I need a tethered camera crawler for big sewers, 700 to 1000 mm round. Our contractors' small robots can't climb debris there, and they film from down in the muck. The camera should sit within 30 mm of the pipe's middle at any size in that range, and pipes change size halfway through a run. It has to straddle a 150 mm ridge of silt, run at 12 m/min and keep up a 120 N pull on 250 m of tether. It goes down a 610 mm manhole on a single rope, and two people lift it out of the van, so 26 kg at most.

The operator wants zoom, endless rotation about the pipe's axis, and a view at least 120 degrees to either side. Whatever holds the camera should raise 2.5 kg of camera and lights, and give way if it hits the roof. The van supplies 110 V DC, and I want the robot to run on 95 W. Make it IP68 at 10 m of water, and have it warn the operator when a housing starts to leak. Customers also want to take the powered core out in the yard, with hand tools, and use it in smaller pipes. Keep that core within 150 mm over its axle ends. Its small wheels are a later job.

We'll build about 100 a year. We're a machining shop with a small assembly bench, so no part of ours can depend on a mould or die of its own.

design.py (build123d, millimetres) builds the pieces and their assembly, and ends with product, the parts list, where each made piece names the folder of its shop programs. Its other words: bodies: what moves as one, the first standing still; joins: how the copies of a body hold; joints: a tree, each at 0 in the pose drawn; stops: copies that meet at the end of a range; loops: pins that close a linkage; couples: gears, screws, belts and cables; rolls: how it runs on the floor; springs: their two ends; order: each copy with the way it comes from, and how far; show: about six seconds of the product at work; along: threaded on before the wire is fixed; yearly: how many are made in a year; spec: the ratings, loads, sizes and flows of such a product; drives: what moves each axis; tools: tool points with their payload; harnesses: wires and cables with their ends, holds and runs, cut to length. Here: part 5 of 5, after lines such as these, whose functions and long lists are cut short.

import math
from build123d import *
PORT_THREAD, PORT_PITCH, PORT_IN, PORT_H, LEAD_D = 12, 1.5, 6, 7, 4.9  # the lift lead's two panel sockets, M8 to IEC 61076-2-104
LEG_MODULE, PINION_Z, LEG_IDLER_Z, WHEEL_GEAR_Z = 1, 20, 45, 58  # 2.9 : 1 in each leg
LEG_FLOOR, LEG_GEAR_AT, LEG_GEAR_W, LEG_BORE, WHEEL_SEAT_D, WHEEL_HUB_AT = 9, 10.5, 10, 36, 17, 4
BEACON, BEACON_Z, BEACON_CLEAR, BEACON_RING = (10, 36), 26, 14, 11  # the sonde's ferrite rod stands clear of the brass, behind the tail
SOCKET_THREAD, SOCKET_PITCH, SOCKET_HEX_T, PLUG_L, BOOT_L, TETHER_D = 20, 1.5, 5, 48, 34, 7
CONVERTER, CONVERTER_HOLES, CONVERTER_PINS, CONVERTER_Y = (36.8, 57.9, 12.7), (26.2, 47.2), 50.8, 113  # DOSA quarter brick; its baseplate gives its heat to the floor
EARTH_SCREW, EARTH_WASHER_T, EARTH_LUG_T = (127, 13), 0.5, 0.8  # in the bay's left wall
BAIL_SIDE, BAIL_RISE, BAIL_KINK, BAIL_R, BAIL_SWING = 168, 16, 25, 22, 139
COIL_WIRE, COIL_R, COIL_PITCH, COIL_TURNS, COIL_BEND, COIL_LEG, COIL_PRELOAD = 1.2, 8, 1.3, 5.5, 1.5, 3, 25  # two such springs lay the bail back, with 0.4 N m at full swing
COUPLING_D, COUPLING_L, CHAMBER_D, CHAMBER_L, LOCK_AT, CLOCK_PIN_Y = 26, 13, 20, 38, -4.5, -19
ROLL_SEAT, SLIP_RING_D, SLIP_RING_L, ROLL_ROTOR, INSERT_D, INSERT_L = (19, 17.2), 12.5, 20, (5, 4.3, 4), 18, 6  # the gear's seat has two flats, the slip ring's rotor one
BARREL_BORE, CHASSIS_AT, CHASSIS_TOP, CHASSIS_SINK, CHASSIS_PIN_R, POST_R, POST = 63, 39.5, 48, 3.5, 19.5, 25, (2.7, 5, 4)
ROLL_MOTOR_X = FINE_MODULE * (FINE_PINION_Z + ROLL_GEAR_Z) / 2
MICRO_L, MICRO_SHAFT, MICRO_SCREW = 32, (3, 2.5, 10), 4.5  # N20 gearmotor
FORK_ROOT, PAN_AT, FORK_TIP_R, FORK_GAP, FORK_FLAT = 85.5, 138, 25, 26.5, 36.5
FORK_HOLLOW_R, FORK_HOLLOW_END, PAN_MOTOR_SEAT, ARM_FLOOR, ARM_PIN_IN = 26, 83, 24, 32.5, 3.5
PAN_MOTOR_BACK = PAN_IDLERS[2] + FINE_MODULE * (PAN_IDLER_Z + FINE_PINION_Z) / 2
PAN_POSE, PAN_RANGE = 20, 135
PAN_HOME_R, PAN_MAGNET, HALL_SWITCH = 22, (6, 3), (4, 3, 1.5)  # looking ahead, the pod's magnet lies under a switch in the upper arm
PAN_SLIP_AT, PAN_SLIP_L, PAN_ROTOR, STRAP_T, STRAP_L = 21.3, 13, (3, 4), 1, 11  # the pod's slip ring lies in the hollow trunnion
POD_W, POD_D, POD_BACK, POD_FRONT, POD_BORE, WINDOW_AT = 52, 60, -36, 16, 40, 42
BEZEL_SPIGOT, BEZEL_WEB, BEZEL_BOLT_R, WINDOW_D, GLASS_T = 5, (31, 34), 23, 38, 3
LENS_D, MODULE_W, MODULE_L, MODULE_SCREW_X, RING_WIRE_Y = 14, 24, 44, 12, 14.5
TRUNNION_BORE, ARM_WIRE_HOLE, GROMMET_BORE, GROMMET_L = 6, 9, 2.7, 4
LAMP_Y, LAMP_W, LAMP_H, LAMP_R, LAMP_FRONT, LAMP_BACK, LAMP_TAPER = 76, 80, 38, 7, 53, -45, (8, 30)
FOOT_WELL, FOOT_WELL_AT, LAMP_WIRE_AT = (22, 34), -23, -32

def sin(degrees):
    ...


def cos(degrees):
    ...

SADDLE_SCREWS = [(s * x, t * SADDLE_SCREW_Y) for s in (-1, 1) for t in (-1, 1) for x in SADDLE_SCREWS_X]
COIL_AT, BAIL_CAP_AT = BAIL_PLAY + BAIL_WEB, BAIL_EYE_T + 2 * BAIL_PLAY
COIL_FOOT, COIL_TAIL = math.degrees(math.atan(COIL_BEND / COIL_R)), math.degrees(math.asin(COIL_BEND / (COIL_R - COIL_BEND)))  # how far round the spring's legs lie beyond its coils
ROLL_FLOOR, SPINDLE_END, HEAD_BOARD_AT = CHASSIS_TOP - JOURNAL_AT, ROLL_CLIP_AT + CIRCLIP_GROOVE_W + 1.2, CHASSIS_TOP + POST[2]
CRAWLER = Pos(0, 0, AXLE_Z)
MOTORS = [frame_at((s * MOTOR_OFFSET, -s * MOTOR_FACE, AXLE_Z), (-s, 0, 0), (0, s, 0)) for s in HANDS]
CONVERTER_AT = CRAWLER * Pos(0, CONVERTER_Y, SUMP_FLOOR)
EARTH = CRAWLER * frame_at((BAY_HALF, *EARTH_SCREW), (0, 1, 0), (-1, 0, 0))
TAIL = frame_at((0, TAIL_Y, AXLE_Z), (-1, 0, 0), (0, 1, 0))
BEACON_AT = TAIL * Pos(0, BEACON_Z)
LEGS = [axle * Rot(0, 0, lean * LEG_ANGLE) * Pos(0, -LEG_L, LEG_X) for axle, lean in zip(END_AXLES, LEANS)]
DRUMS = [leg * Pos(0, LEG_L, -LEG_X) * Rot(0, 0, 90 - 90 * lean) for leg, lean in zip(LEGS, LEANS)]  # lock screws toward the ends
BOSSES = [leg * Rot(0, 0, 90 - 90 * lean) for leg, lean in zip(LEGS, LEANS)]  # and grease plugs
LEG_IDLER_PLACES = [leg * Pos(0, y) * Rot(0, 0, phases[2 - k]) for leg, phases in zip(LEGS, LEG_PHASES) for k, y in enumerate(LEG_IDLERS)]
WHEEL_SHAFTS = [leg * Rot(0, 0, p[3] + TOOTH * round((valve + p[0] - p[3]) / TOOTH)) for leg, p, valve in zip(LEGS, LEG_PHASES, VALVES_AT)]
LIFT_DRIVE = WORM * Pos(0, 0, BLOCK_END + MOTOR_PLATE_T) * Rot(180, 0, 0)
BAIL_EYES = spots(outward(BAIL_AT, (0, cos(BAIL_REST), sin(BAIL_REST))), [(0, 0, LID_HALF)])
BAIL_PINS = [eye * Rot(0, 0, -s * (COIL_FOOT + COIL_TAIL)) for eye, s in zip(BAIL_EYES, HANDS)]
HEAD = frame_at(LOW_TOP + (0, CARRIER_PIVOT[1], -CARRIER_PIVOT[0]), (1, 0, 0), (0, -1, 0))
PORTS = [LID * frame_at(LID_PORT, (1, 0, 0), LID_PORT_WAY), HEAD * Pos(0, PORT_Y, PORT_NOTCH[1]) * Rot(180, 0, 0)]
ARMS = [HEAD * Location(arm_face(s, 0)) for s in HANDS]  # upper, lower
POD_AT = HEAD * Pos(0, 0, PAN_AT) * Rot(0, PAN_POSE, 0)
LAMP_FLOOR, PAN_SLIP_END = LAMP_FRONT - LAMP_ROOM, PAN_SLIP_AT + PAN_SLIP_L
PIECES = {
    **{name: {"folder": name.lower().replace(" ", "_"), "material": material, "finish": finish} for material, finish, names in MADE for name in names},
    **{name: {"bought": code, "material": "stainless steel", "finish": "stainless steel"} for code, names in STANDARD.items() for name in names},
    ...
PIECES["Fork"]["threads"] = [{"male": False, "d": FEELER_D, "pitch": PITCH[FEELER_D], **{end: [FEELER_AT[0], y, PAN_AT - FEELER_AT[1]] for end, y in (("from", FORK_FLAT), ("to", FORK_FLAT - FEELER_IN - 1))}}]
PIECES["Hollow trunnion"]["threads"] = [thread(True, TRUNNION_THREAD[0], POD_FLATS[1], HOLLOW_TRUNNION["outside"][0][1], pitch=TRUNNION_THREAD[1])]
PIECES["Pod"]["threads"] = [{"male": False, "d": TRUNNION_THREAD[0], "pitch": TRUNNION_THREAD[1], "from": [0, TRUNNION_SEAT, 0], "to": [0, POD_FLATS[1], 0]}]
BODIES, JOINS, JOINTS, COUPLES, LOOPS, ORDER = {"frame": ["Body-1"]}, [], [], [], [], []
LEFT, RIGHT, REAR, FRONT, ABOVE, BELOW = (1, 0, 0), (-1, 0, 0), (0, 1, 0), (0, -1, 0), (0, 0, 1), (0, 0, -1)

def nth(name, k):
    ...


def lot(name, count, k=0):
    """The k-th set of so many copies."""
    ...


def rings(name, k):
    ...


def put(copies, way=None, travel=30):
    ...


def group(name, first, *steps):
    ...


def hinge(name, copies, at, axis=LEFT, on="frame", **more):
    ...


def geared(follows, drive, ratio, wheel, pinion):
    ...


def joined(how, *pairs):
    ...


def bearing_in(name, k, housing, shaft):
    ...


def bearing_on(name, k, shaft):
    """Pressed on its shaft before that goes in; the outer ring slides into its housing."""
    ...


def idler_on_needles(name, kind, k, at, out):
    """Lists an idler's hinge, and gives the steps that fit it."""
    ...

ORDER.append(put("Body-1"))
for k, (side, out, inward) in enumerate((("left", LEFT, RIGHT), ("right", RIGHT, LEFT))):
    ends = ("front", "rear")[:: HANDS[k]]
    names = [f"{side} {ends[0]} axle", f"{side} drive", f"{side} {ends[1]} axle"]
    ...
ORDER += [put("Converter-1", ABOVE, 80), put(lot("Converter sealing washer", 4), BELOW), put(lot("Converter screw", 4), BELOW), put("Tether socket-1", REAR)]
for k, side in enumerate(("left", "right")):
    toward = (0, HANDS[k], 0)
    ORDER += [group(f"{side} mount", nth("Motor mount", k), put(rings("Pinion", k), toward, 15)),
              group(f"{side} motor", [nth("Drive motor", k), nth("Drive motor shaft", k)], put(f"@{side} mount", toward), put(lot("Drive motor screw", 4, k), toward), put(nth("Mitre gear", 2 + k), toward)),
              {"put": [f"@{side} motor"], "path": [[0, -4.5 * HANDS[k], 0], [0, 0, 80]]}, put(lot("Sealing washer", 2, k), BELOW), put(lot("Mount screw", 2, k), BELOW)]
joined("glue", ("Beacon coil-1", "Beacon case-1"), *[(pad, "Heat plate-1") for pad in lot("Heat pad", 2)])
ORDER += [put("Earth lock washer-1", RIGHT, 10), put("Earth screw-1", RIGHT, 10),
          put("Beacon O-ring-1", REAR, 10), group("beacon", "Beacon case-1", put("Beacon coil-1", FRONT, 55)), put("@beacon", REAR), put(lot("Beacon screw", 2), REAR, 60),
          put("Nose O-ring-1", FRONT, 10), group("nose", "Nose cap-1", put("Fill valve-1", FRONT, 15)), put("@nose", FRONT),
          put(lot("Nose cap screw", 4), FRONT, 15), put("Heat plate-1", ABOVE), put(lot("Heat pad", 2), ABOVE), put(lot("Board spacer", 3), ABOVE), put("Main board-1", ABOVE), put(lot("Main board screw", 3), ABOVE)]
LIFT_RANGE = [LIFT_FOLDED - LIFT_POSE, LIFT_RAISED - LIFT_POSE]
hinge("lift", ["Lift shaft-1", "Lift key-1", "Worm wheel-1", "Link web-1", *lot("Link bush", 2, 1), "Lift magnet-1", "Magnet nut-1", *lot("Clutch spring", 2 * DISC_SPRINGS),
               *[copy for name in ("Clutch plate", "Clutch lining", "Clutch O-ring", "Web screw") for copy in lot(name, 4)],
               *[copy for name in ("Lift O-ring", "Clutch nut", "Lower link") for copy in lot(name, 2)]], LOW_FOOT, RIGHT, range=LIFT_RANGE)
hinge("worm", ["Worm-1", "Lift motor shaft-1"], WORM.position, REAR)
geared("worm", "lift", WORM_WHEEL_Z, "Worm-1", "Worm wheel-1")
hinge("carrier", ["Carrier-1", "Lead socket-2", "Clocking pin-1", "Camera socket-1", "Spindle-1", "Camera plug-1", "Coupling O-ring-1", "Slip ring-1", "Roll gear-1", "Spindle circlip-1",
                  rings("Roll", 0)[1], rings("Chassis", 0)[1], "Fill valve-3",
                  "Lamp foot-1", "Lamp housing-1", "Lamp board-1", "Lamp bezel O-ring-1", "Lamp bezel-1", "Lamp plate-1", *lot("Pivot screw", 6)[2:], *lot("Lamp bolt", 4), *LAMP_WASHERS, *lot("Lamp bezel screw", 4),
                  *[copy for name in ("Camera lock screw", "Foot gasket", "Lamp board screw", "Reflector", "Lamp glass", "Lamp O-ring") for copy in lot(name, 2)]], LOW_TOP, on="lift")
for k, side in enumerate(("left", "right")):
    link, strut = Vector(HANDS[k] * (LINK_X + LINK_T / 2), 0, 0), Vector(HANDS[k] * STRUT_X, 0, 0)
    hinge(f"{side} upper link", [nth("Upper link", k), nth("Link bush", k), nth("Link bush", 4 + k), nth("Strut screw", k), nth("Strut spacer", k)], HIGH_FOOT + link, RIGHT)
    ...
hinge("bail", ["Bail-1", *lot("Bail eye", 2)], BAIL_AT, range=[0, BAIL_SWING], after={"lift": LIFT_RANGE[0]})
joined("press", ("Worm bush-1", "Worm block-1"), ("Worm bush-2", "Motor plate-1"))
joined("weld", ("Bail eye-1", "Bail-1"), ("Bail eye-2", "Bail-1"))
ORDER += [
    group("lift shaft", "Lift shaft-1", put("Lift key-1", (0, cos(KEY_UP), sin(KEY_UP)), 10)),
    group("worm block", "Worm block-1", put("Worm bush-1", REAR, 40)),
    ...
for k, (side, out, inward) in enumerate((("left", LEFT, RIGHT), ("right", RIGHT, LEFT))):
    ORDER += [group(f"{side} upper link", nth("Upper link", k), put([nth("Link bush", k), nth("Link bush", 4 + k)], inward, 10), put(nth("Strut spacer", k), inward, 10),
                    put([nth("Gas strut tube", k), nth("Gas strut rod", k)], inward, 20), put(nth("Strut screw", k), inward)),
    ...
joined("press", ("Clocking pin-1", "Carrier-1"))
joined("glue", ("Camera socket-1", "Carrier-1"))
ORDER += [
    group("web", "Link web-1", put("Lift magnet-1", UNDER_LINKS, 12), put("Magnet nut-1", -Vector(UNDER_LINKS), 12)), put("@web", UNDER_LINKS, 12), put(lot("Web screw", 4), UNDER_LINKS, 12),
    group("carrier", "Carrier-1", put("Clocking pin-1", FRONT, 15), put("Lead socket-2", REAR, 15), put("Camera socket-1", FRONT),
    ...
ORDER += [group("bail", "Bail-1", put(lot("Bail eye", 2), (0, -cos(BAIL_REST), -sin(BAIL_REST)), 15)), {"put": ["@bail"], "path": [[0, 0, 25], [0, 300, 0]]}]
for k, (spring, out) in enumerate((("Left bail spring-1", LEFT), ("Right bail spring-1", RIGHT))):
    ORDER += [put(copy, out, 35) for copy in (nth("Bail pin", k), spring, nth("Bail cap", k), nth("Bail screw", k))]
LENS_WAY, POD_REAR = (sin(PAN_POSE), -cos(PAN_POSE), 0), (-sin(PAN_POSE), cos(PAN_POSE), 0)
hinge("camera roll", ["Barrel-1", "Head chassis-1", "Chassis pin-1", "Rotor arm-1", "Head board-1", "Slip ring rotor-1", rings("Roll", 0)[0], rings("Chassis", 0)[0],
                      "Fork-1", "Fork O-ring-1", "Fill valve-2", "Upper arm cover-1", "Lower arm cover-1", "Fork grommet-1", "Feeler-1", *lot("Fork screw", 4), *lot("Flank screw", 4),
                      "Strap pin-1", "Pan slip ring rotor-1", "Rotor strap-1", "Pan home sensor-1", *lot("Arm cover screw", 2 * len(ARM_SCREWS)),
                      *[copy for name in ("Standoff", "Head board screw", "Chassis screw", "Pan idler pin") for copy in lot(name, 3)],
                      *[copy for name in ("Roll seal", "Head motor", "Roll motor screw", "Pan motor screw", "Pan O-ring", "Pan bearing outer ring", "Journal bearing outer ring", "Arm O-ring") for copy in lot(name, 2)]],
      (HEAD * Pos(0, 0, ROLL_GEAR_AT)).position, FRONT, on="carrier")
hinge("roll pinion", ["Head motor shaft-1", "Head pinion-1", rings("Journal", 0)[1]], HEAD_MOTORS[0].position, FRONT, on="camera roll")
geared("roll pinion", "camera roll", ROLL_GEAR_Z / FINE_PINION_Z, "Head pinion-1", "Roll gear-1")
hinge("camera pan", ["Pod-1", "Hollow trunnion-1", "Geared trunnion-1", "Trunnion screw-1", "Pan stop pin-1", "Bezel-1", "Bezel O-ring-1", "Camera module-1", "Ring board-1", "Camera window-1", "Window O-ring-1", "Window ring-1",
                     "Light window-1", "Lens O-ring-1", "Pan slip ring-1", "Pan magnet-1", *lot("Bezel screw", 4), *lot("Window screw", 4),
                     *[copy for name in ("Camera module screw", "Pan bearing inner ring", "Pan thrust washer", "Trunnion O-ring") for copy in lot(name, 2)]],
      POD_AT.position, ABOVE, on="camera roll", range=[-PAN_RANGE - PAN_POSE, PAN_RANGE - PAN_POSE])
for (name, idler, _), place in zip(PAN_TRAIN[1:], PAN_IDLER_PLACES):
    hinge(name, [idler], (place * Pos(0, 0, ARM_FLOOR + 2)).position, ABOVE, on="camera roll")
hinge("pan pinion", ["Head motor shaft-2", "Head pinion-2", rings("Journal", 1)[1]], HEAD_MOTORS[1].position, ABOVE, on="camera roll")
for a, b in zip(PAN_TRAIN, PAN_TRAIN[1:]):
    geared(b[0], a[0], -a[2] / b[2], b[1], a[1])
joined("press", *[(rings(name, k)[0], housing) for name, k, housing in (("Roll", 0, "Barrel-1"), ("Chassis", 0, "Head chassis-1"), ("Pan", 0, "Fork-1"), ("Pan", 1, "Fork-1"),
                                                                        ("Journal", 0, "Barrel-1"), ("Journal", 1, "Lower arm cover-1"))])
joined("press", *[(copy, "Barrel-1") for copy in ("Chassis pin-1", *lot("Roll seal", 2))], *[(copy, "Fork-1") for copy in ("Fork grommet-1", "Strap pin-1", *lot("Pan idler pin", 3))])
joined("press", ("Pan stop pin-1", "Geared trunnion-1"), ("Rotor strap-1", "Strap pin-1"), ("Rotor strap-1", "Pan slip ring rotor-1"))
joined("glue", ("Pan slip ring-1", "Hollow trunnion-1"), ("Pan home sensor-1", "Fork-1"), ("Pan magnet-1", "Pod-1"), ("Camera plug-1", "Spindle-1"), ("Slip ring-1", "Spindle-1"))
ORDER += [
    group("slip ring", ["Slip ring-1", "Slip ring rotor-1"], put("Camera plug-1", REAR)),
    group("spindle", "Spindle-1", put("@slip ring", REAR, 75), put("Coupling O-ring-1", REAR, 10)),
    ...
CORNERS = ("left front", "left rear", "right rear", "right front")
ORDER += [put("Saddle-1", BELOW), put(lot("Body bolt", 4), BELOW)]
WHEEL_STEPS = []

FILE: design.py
for k, corner in enumerate(CORNERS):
    out, inward = (LEFT, RIGHT) if k < 2 else (RIGHT, LEFT)
    leg, drum, adaptor, shaft, gear, boss, cover = (nth(name, k) for name in ("Leg", "Drum", "Axle adaptor", "Wheel shaft", "Wheel gear", "Bearing boss", "Leg cover"))
    lower, upper, pins = nth("Leg idler", k), nth("Leg idler", 4 + k), [nth("Leg idler pin", k), nth("Leg idler pin", 4 + k)]
    BODIES[f"{corner} axle"] += [adaptor, nth("Adaptor circlip", k), *lot("Drum bearing inner ring", 2, k)]
    idler_steps = [step for i, name in enumerate(("lower", "upper"))
                   for step in idler_on_needles(f"{corner} {name} idler", "Leg idler", 4 * i + k, (LEG_IDLER_PLACES[2 * k + i] * Pos(0, 0, LEG_GEAR_AT)).position, out)]
    hinge(f"{corner} wheel", [shaft, gear, *[nth(name, k) for name in ("Wheel gear key", "Inner rim", "Outer rim", "Tyre", "Inner tube", "Lock disc", "Wheel bolt")], *lot("Rim screw", 4, k),
                              *lot("Wheel bearing inner ring", 2, k)], LEGS[k].position)
    geared(f"{corner} upper idler", f"{corner} axle", -PINION_Z / LEG_IDLER_Z, upper, adaptor)
    geared(f"{corner} lower idler", f"{corner} upper idler", -1, lower, upper)
    geared(f"{corner} wheel", f"{corner} lower idler", -LEG_IDLER_Z / WHEEL_GEAR_Z, gear, lower)
    bearing_in("Drum", 2 * k, drum, adaptor)  # its inner ring is backed through the drum's mouth, before the seal is in, as the adaptor is pressed to depth
    bearing_on("Drum", 2 * k + 1, adaptor)
    bearing_in("Wheel", 2 * k, boss, shaft)  # its inner ring is backed through the open boss as the shaft is pressed in
    bearing_on("Wheel", 2 * k + 1, shaft)
    joined("press", (pins[0], leg), (pins[1], leg), (gear, shaft), (nth("Drum seal", k), drum), (nth("Wheel seal", k), cover))
    ORDER += [
        group(f"{corner} adaptor", adaptor, put(rings("Drum", 2 * k + 1), inward, 40)),
        group(f"{corner} drum", drum, put(rings("Drum", 2 * k), inward, 40), put(f"@{corner} adaptor", out, 50), put(nth("Adaptor circlip", k), inward),
              put(nth("Drum seal", k), inward), put(nth("Leg O-ring", 2 * k), out)),
        group(f"{corner} boss", boss, put(rings("Wheel", 2 * k), inward), put(nth("Leg O-ring", 2 * k + 1), out, 10)),
        group(f"{corner} boss cap", nth("Boss cap", k), put(nth("Boss O-ring", k), out, 10)),
        group(f"{corner} shaft", shaft, put(nth("Wheel gear key", k), WHEEL_SHAFTS[k].x_axis.direction, 10), put(gear, out, 70), put(rings("Wheel", 2 * k + 1), out, 50)),
        group(f"{corner} leg cover", cover, put(nth("Wheel seal", k), out, 15)),
        group(f"{corner} leg", leg, put(pins, out), put(f"@{corner} drum", inward), put(lot("Drum screw", 4, k), inward, 50), put(f"@{corner} boss", inward),
              put(lot("Bracket O-ring", 2, k), inward, 10), put(nth("Bracket" if k % 2 else "Mirrored bracket", k // 2), inward, 60), put(lot("Bracket screw", 2, k), out, 35),
              *idler_steps, put(f"@{corner} shaft", out, 50), put(f"@{corner} boss cap", inward, 10), put(lot("Boss screw", 4, k), inward, 35),
              put(nth("Grease plug", k), BOSSES[k].x_axis.direction, 15), put(nth("Leg cover O-ring", k), out, 50), put(f"@{corner} leg cover", out, 50),
              put(lot("Leg cover screw", 4, k), out, 20), put(lot("Leg cover bolt", 4, k), out, 35), put(lot("Leg cover nut", 4, k), inward, 10)),
        put(f"@{corner} leg", out, 60), put(nth("Drum lock screw", k), DRUMS[k].x_axis.direction, 15)]
    WHEEL_STEPS += [group(f"{corner} wheel", nth("Inner rim", k), put([nth("Tyre", k), nth("Inner tube", k)], out, 50), put(nth("Outer rim", k), out, 50), put(lot("Rim screw", 4, k), out, 50)),
                    put(f"@{corner} wheel", out, 60), put(nth("Lock disc", k), out, 40), put(nth("Wheel bolt", k), out, 60)]
ORDER += [put(lot("Saddle screw", len(SADDLE_SCREWS)), ABOVE, 110), *WHEEL_STEPS, put(["Tether plug-1", "Tether boot-1"], REAR)]

# ---- Wiring
# 110 V, 1 A, floating: from the surface unit, which fuses it and whose stop button cuts it, and with it every drive; the worm then holds the lift. 250 m of tether drop 13 V.
#   Commands come over CAN, at 125 kbit/s with 120 ohms at each end of the tether, and video goes back on a twisted pair; the main board fuses and clamps these four lines.
#   The tether's screen brings earth to the socket's shell, "Earth" takes it to the body, and "Tether tail" to 0 V as the bus's reference; the screen isn't listed as a core
# 24 V, 3.5 A (4.8 A with both drives at their limit): from the converter ("Converter feed", "Tether tail"); fused 5 A on the main board.
# On 24 V: the drive motors (1.3 A each, bridges limited to 1.9 A; leads "Left motor" and "Right motor") and the lift motor (0.3 A, limited to 0.6 A; "Lift motor").
# HEAD24, fused 1 A: the beacon (0.02 A, low-side switch; "Beacon"), and through "Lid tail", "Lift lead" and "Carrier loom" the lamp (0.25 A, low-side switch) and the head (0.3 A; "Spindle", "Slip ring").
# 12 V, 0.5 A, from the head board's converter: the roll and pan motors (0.1 A each, limited to 0.3 A; "Roll motor", "Pan motor"), the camera and its ring light ("Fork loom", "Pod loom").
#   The head board works the camera's zoom and focus over a serial pair in the same looms.
# 3.3 V, 0.1 A, from a step-down converter on each of the two boards: controllers, sensors, and the five encoders, through their motors' leads.
# The lift's encoder sits before its slip clutch, and each axis has a reference of its own: a Hall switch for the lift (folded) and for the pan (ahead), and the two boards' tilt sensors for the roll.
# Each of the two boards has a pressure sensor, which reports a leak in the body or the camera.
def point(frame, x, y, z):
    return list((frame * Pos(x, y, z)).position)


def way(frame, x, y, z):
    return list(Vector(point(frame, x, y, z)) - frame.position)


def terminal(copy, by, frame, at, out, row=(1, 0, 0), pitch=1.2):
    return {"on": copy, "by": by, "at": point(frame, *at), "out": way(frame, *out), "row": way(frame, *row), "pitch": pitch}


def header(board, ref, **more):
    return {"board": f"{board} board-1", "ref": ref, **more}


def lead_socket(k, by="lead"):
    """The leads behind one of the lift lead's sockets, or the plug in its mouth."""
    side = -1 if by == "lead" else 1
    return terminal(nth("Lead socket", k), by, PORTS[k], (0, 0, PORT_H if side > 0 else -PORT_IN), (0, 0, side), pitch=1)


def stuck(copy, frame, at, along=(0, 1, 0)):
    return {"by": "glue", "on": copy, "at": point(frame, *at), "along": way(frame, *along)}


def led(frame, *points):
    return [point(frame, *p) for p in points]


def strands(cores, size, a, b, first=1):
    return [[net, f"{a}.{first + k}", f"{b}.{1 + k}", f"{size} PTFE {colour}", amps] for k, (net, colour, amps) in enumerate(cores)]


def twisted(*via):
    return {"via": list(via), "cover": "twisted"}


def lead(name, after, start, end, cores, size, run, **holds):
    return {"name": name, "after": after, "ends": {"a": start, "b": end}, "holds": holds, "runs": [twisted("a", *run, "b")], "wires": strands(cores, size, "a", "b")}


def motor_cores(name, amps):
    return [(f"{name}_M1", "red", amps), (f"{name}_M2", "white", amps), ("+3V3", "blue", 0.01), ("GND", "black", 0.01), (f"{name}_A", "violet", 0.01), (f"{name}_B", "grey", 0.01)]


def jacketed(kind, d, a, b, cores):
    return {"kind": kind, "d": d, "from": a, "to": b, "cores": [[net, str(k + 1), str(k + 1), colour, amps] for k, (net, colour, amps) in enumerate(cores)]}


VIDEO = [("VIDP", "white", 0.02), ("VIDN", "blue", 0.02)]
SIGNALS = [("CANH", "violet", 0.05), ("CANL", "pink", 0.05), *VIDEO]
FEED_CORES = [("+110V", "brown", 1), ("RETURN", "grey", 1)]
LINE_CORES = [(f"LINE_{net}", colour, amps) for net, colour, amps in SIGNALS]
SUPPLY_CORES = [("VIN", "red", 1.75), ("GND", "black", 1.75)]  # each of the converter's two output pins takes two such wires
HEAD_CORES, LAMP_CORES = [("HEAD24", "red", 0.3), ("GND", "black", 0.3), *SIGNALS], [("HEAD24", "orange", 0.25), ("LAMP", "brown", 0.25)]
CAMERA_CORES, RING_CORES = [("+12V", "red", 0.17), ("GND", "black", 0.17), *VIDEO, ("CAM_TX", "yellow", 0.01), ("CAM_RX", "green", 0.01)], [("+12V", "orange", 0.14), ("RING", "brown", 0.14)]
HOME_CORES = [("+3V3", "violet", 0.01), ("GND", "black", 0.01), ("PAN_HOME", "grey", 0.01)]
TETHER_SAG, TETHER_END = [-90, 630, 45], [-125, 780, TETHER_D / 2 + 0.5]  # it goes on to the reel

HARNESSES = [
    {"name": "Tether", "ends": {"plug": terminal("Tether boot-1", "mould", TAIL, (0, 0, SOCKET_HEX_T + PLUG_L + BOOT_L), (0, 0, 1)), "reel": {"by": "open", "at": TETHER_END, "out": [0.2, -1, 0.1]}},
     "runs": [["plug", 610, TETHER_SAG, "reel"]], "cables": [jacketed("6x0.75 orange screened PUR cable, twisted pairs, aramid braid", TETHER_D, "plug", "reel", FEED_CORES + LINE_CORES)]},
    lead("Converter feed", "Tether socket-1", terminal("Tether socket-1", "lead", TAIL, (-4, 0, -12), (0, 0, -1), pitch=2.5),
         terminal("Converter-1", "solder", CONVERTER_AT, (0, CONVERTER_PINS / 2, CONVERTER[2]), (0, 0, 1), pitch=15.24), FEED_CORES, "AWG24", [34]),
    {"name": "Earth", "after": "Earth lock washer-1",
     "ends": {"shell": terminal("Tether socket-1", "lead", TAIL, (-1, -5, -12), (0, 0, -1)),
              "lug": {"on": "Earth screw-1", "by": "ring M4", "at": point(EARTH, 0, 0, EARTH_WASHER_T), "out": [0, cos(30), -sin(30)], "row": list(RIGHT)}},
     "runs": [["shell", 30, "lug"]], "wires": [["PE", "shell.1", "lug.1", "AWG20 PTFE green-yellow"]]},
    {"name": "Tether tail", "after": "Tether socket-1",
     "ends": {"socket": terminal("Tether socket-1", "lead", TAIL, (3, 3, -12), (0, 0, -1), pitch=1.6), "main": header("Main", "J1", fitted_in_place=True, after="Main board screw-1"),
              "converter": terminal("Converter-1", "solder", CONVERTER_AT, (0, -CONVERTER_PINS / 2, CONVERTER[2] + 1.4), (0, 1, 0), pitch=15.24)},
     "holds": {"rear": stuck("Body-1", CRAWLER, (-20.3, 95, 23)), "front": stuck("Body-1", CRAWLER, (-20.3, 22, 26))},
     "runs": [twisted("socket", 70, *led(CRAWLER, (-8, 134, 12), (-15, 118, 22)), "rear"),
              twisted("converter", 115, *led(CRAWLER, (2, 116, -18), (-9, 128, -13), (-15, 132, 6), (-17, 120, 20)), "rear"), twisted("rear", 75, "front", 32, "main")],
     "wires": strands(SUPPLY_CORES, "AWG24", "main", "converter") + strands(SUPPLY_CORES, "AWG24", "main", "converter", 3) + strands([*LINE_CORES, ("GND>PE", "green", 0.01)], "AWG24", "main", "socket", 5)},
    lead("Left motor", "Main board screw-1", terminal("Drive motor-1", "lead", MOTORS[0], (5, 9, -94), (0, 0, -1)), header("Main", "J3", keyed="by length"), motor_cores("LEFT", 1.3), "AWG26",
         [51, *led(CRAWLER, (-2.5, -129, 17), (-3, -120, 26))]),
    lead("Right motor", "Main board screw-1", terminal("Drive motor-2", "lead", MOTORS[1], (5, 9, -94), (0, 0, -1)), header("Main", "J4", keyed="by length"), motor_cores("RIGHT", 1.3), "AWG26",
         [67, *led(CRAWLER, (-1, 131, 15), (-11, 131, 24), (-19, 118, 29)), "rear", 84, "front", 56, *led(CRAWLER, (-16, -12, 32))],
         rear=stuck("Body-1", CRAWLER, (-20.8, 100, 30)), front=stuck("Body-1", CRAWLER, (-20.8, 18, 32))),
    lead("Beacon", "Main board screw-1", terminal("Beacon coil-1", "lead", BEACON_AT, (0, 0, BEACON_CLEAR), (0, 0, -1)), header("Main", "J6"), [("SONDE", "red", 0.1), ("BEACON", "black", 0.1)], "AWG28",
         [92, *led(CRAWLER, (1, 154, BEACON_Z), (14, 146, 27), (21, 130, 28)), "rear", 82, "middle", 82, "front", 27],
         rear=stuck("Body-1", CRAWLER, (21.6, 100, 28)), middle=stuck("Body-1", CRAWLER, (21.6, 20, 29)), front=stuck("Body-1", CRAWLER, (21.6, -60, 29))),
    lead("Lift motor", "Main board screw-1", terminal("Lift motor-1", "JST SH 6", LIFT_DRIVE, (-4, 3, -62), (0, 0, -1), (0, 1, 0), 1), header("Main", "J5"), motor_cores("LIFT", 0.3), "AWG28",
         [105, *led(CRAWLER, (2, 140, 24), (10, 149, 19), (18, 138, 23)), "rear", 78, "front", 58, *led(CRAWLER, (17, -2, 32), (13, -20, 32))],
         rear=stuck("Body-1", CRAWLER, (21, 95, 32)), front=stuck("Body-1", CRAWLER, (21, 18, 33))),
    lead("Lid tail", "Main board screw-1", header("Main", "J2", fitted_in_place=True), lead_socket(0), HEAD_CORES + LAMP_CORES, "AWG26",
         [32, "front", 69, "rear", 110, *led(CRAWLER, (16, 122, 22), (12, 142, 30), (1, 136, 35))], front=stuck("Body-1", CRAWLER, (20.5, 22, 25)), rear=stuck("Body-1", CRAWLER, (20.5, 90, 22))),
    # The lead between lid and carrier flexes at every lift and wears first, so it plugs in at both ends
    {"name": "Lift lead", "after": "Pivot screw-6", "ends": {"lid": lead_socket(0, "M8 8"), "carrier": lead_socket(1, "M8 8")}, "runs": [["lid", 205, [0, 15, 368], "carrier"]],
     "cables": [jacketed("8x0.14 robot cable, twisted pairs", LEAD_D, "lid", "carrier", HEAD_CORES + LAMP_CORES)]},
    {"name": "Carrier loom", "after": "Lead socket-2",
     "ends": {"lead": lead_socket(1), "socket": terminal("Camera socket-1", "solder", HEAD, (0, -2, -COUPLING_L - INSERT_L), (0, 0, -1), pitch=2), "lamp": header("Lamp", "J1", out=list(REAR))},
     "holds": {"well": {**stuck("Lamp foot-1", HEAD, (0, 50, -38.8)), "after": "Lamp foot-1"}},
     "runs": [["lead", 66, *led(HEAD, (5, -4, -34), (4, 5, -34), (-5, 4, -33), (-5, -4, -30)), "socket"],
              ["lead", 74, *led(HEAD, (0, 10, LAMP_WIRE_AT), (0, 26, LAMP_WIRE_AT)), "well", 150, *led(HEAD, (-6, 82, -34), (0, 86, -18), (7, 66, -22), (3, 72, -30), (0, LAMP_Y, -8), (0, LAMP_Y, 20)), "lamp"]],
     "wires": strands(HEAD_CORES, "AWG26", "lead", "socket") + strands(LAMP_CORES, "AWG26", "lead", "lamp", 7)},
    lead("Spindle", "Camera plug-1", terminal("Slip ring-1", "lead", HEAD, (0, 0, SPINDLE_END - SLIP_RING_L), (0, 0, -1), pitch=0.9),
         terminal("Camera plug-1", "solder", HEAD, (0, 0, INSERT_L - COUPLING_L), (0, 0, 1), pitch=1.6), HEAD_CORES, "AWG28", [38]),
    lead("Slip ring", "Head board screw-1", terminal("Slip ring rotor-1", "lead", HEAD, (0, 0, SPINDLE_END + ROLL_ROTOR[2]), (0, 0, 1), (0, 1, 0), 0.8), header("Head", "J1", fitted_in_place=True), HEAD_CORES, "AWG28",
         [40, *led(HEAD, (1, 0, 63), (-6, -2, 70))]),
    lead("Roll motor", "Head board screw-1", terminal("Head motor-1", "JST SH 6", HEAD, (ROLL_MOTOR_X, -6, CHASSIS_TOP + MICRO_L - 3), (0, -1, 0), pitch=1), header("Head", "J2"), motor_cores("ROLL", 0.1), "AWG30",
         [26, *led(HEAD, (16, -15, 70))]),
    lead("Pan motor", "Head board screw-1", terminal("Head motor-2", "JST SH 6", HEAD, (-6, MICRO_L - 3 - PAN_MOTOR_SEAT, PAN_AT - PAN_MOTOR_BACK), (-1, 0, 0), (0, 0, 1), 1), header("Head", "J3"),
         motor_cores("PAN", 0.1), "AWG30", [85, *led(HEAD, (-15, -8, 79), (-16, -16, 73), (-22, -2, 72), (-17, 10, 70))]),
    {"name": "Fork loom", "after": "Head board screw-1",
     "ends": {"board": header("Head", "J4", fitted_in_place=True), "home": header("Head", "J5"),
              "rotor": terminal("Pan slip ring rotor-1", "lead", ARMS[0], (1, 1, PAN_SLIP_END + PAN_ROTOR[1] - 1), (sin(45), cos(45), 0), (cos(45), -sin(45), 0), 0.7),
              "sensor": terminal("Pan home sensor-1", "lead", ARMS[0], (0, PAN_HOME_R + HALL_SWITCH[1] / 2, ARM_FLOOR + 1), (0, 1, 0))},
     "holds": {"arm": {"by": "Fork grommet-1", "after": "Fork grommet-1", "at": point(ARMS[0], 0, PAN_MOTOR_BACK, FORK_HOLLOW_R + GROMMET_L / 2), "along": list(ABOVE)}},
     "runs": [twisted("board", 85, *led(HEAD, (4, 12, 69), (16, 12, 64), (19, 13, 75), (11, 11, 80), (3, 15, 78)), "arm", 72, *led(ARMS[0], (3, 52, 36), (6, 30, 36), (6, 10, 36.5)), "rotor"),
              ["home", 85, *led(HEAD, (-3, 20, 67), (-15, 18, 63), (-19, 14, 74), (-12, 13, 81), (-3, 17, 78)), "arm", 46, *led(ARMS[0], (-2, 52, 36)), "sensor"]],
     "wires": strands(CAMERA_CORES + RING_CORES, "AWG30", "board", "rotor") + strands(HOME_CORES, "AWG30", "home", "sensor")},
    {"name": "Pod loom", "after": "Pan slip ring-1",
     "ends": {"stator": terminal("Pan slip ring-1", "lead", ARMS[0], (0, 0, PAN_SLIP_AT), (0, 0, -1), pitch=0.55), "ring": header("Ring", "J1", out=list(POD_REAR)),
              "camera": {**terminal("Camera module-1", "JST SH 6", POD_AT, (0, 4, BEZEL_WEB[0] - MODULE_L), (0, 0, -1), pitch=1), "fitted_in_place": True}},
     "runs": [twisted("stator", 55, *led(POD_AT, (0, 15, -8), (0, 12, -26)), "camera"), ["stator", 85, *led(POD_AT, (9, 15, -6), (17, 2, -6), (17, 3, 5), (6, 15, 12)), "ring"]],
     "wires": strands(CAMERA_CORES, "AWG30", "stator", "camera") + strands(RING_CORES, "AWG30", "stator", "ring", 7)},
]

product = {
    "name": "Sewer inspection crawler on its large-pipe cradle",
    "yearly": 100,
    "pieces": PIECES,
    "bodies": BODIES,
    "joins": JOINS,
    "joints": JOINTS,
    "stops": [{"joint": "bail", "at": 0, "between": ["Bail-1", "Lid-1"]}, {"joint": "bail", "at": BAIL_SWING, "between": ["Bail eye-1", "Bail stop pin-1"]},
              {"joint": "lift", "at": LIFT_RANGE[0], "between": ["Lower link-1", "Lid-1"]}, {"joint": "lift", "at": LIFT_RANGE[1], "between": ["Upper link-1", "Lift stop pin-1"]},
              *[{"joint": "camera pan", "at": s * PAN_RANGE - PAN_POSE, "between": ["Pan stop pin-1", "Lower arm cover-1"]} for s in (-1, 1)]],
    "springs": [{"copy": f"{side} bail spring-1", "from": ["frame", point(pin, (COIL_R - COIL_BEND) * cos(COIL_TAIL) - COIL_LEG, 0, COIL_AT + COIL_BEND + COIL_TURNS * COIL_PITCH)],
                 "to": ["bail", point(eye, -math.hypot(COIL_R, COIL_BEND), 0, COIL_AT - COIL_LEG)]} for side, pin, eye in zip(("Left", "Right"), BAIL_PINS, BAIL_EYES)],
    "loops": LOOPS,
    "couples": COUPLES,
    "rolls": {"along": list(FRONT), "wheels": [[f"{corner} wheel", nth("Tyre", k)] for k, corner in enumerate(CORNERS[:2])], "driven_by": "left front wheel"},
    "drives": [
        *[{"joint": f"{side} drive", "by": [nth("Drive motor", k), nth("Drive motor shaft", k)], "rated": 2.9, "peak": 4.3, "speed": 360} for k, side in enumerate(("left", "right"))],
        {"joint": "lift", "by": ["Lift motor-1", "Lift motor shaft-1"], "rated": 6.5, "peak": 7, "speed": 7},  # 0.9 N m x 30 x 0.25 for the worm and its collar; the clutch slips at the peak
        {"joint": "camera roll", "by": ["Head motor-1", "Head motor shaft-1"], "rated": 0.5, "peak": 0.75, "speed": 27},
        {"joint": "camera pan", "by": ["Head motor-2", "Head motor shaft-2"], "rated": 0.3, "peak": 0.45, "speed": 42},
    ],
    "tools": [{"on": "Camera window-1", "at": list((POD_AT * Pos(0, 0, WINDOW_AT)).position), "payload_kg": 0.3}],
    "harnesses": HARNESSES,
    "order": ORDER,
    "show": [
        {"light": True, "seconds": 0.4},
        {"move": {"left drive": -360, "right drive": -360, "lift": LIFT_RANGE[0], "camera pan": -PAN_POSE}, "seconds": 1.6},
        {"move": {"left drive": -720, "right drive": -720, "lift": LIFT_RANGE[1]}, "seconds": 2},
        {"move": {"camera pan": 90 - PAN_POSE}, "seconds": 0.8},
        {"move": {"camera roll": 360}, "seconds": 1.8},
    ],
    "spec": {"grams": 22600, "volts": 110, "watts": 95, "ip": 68},
}
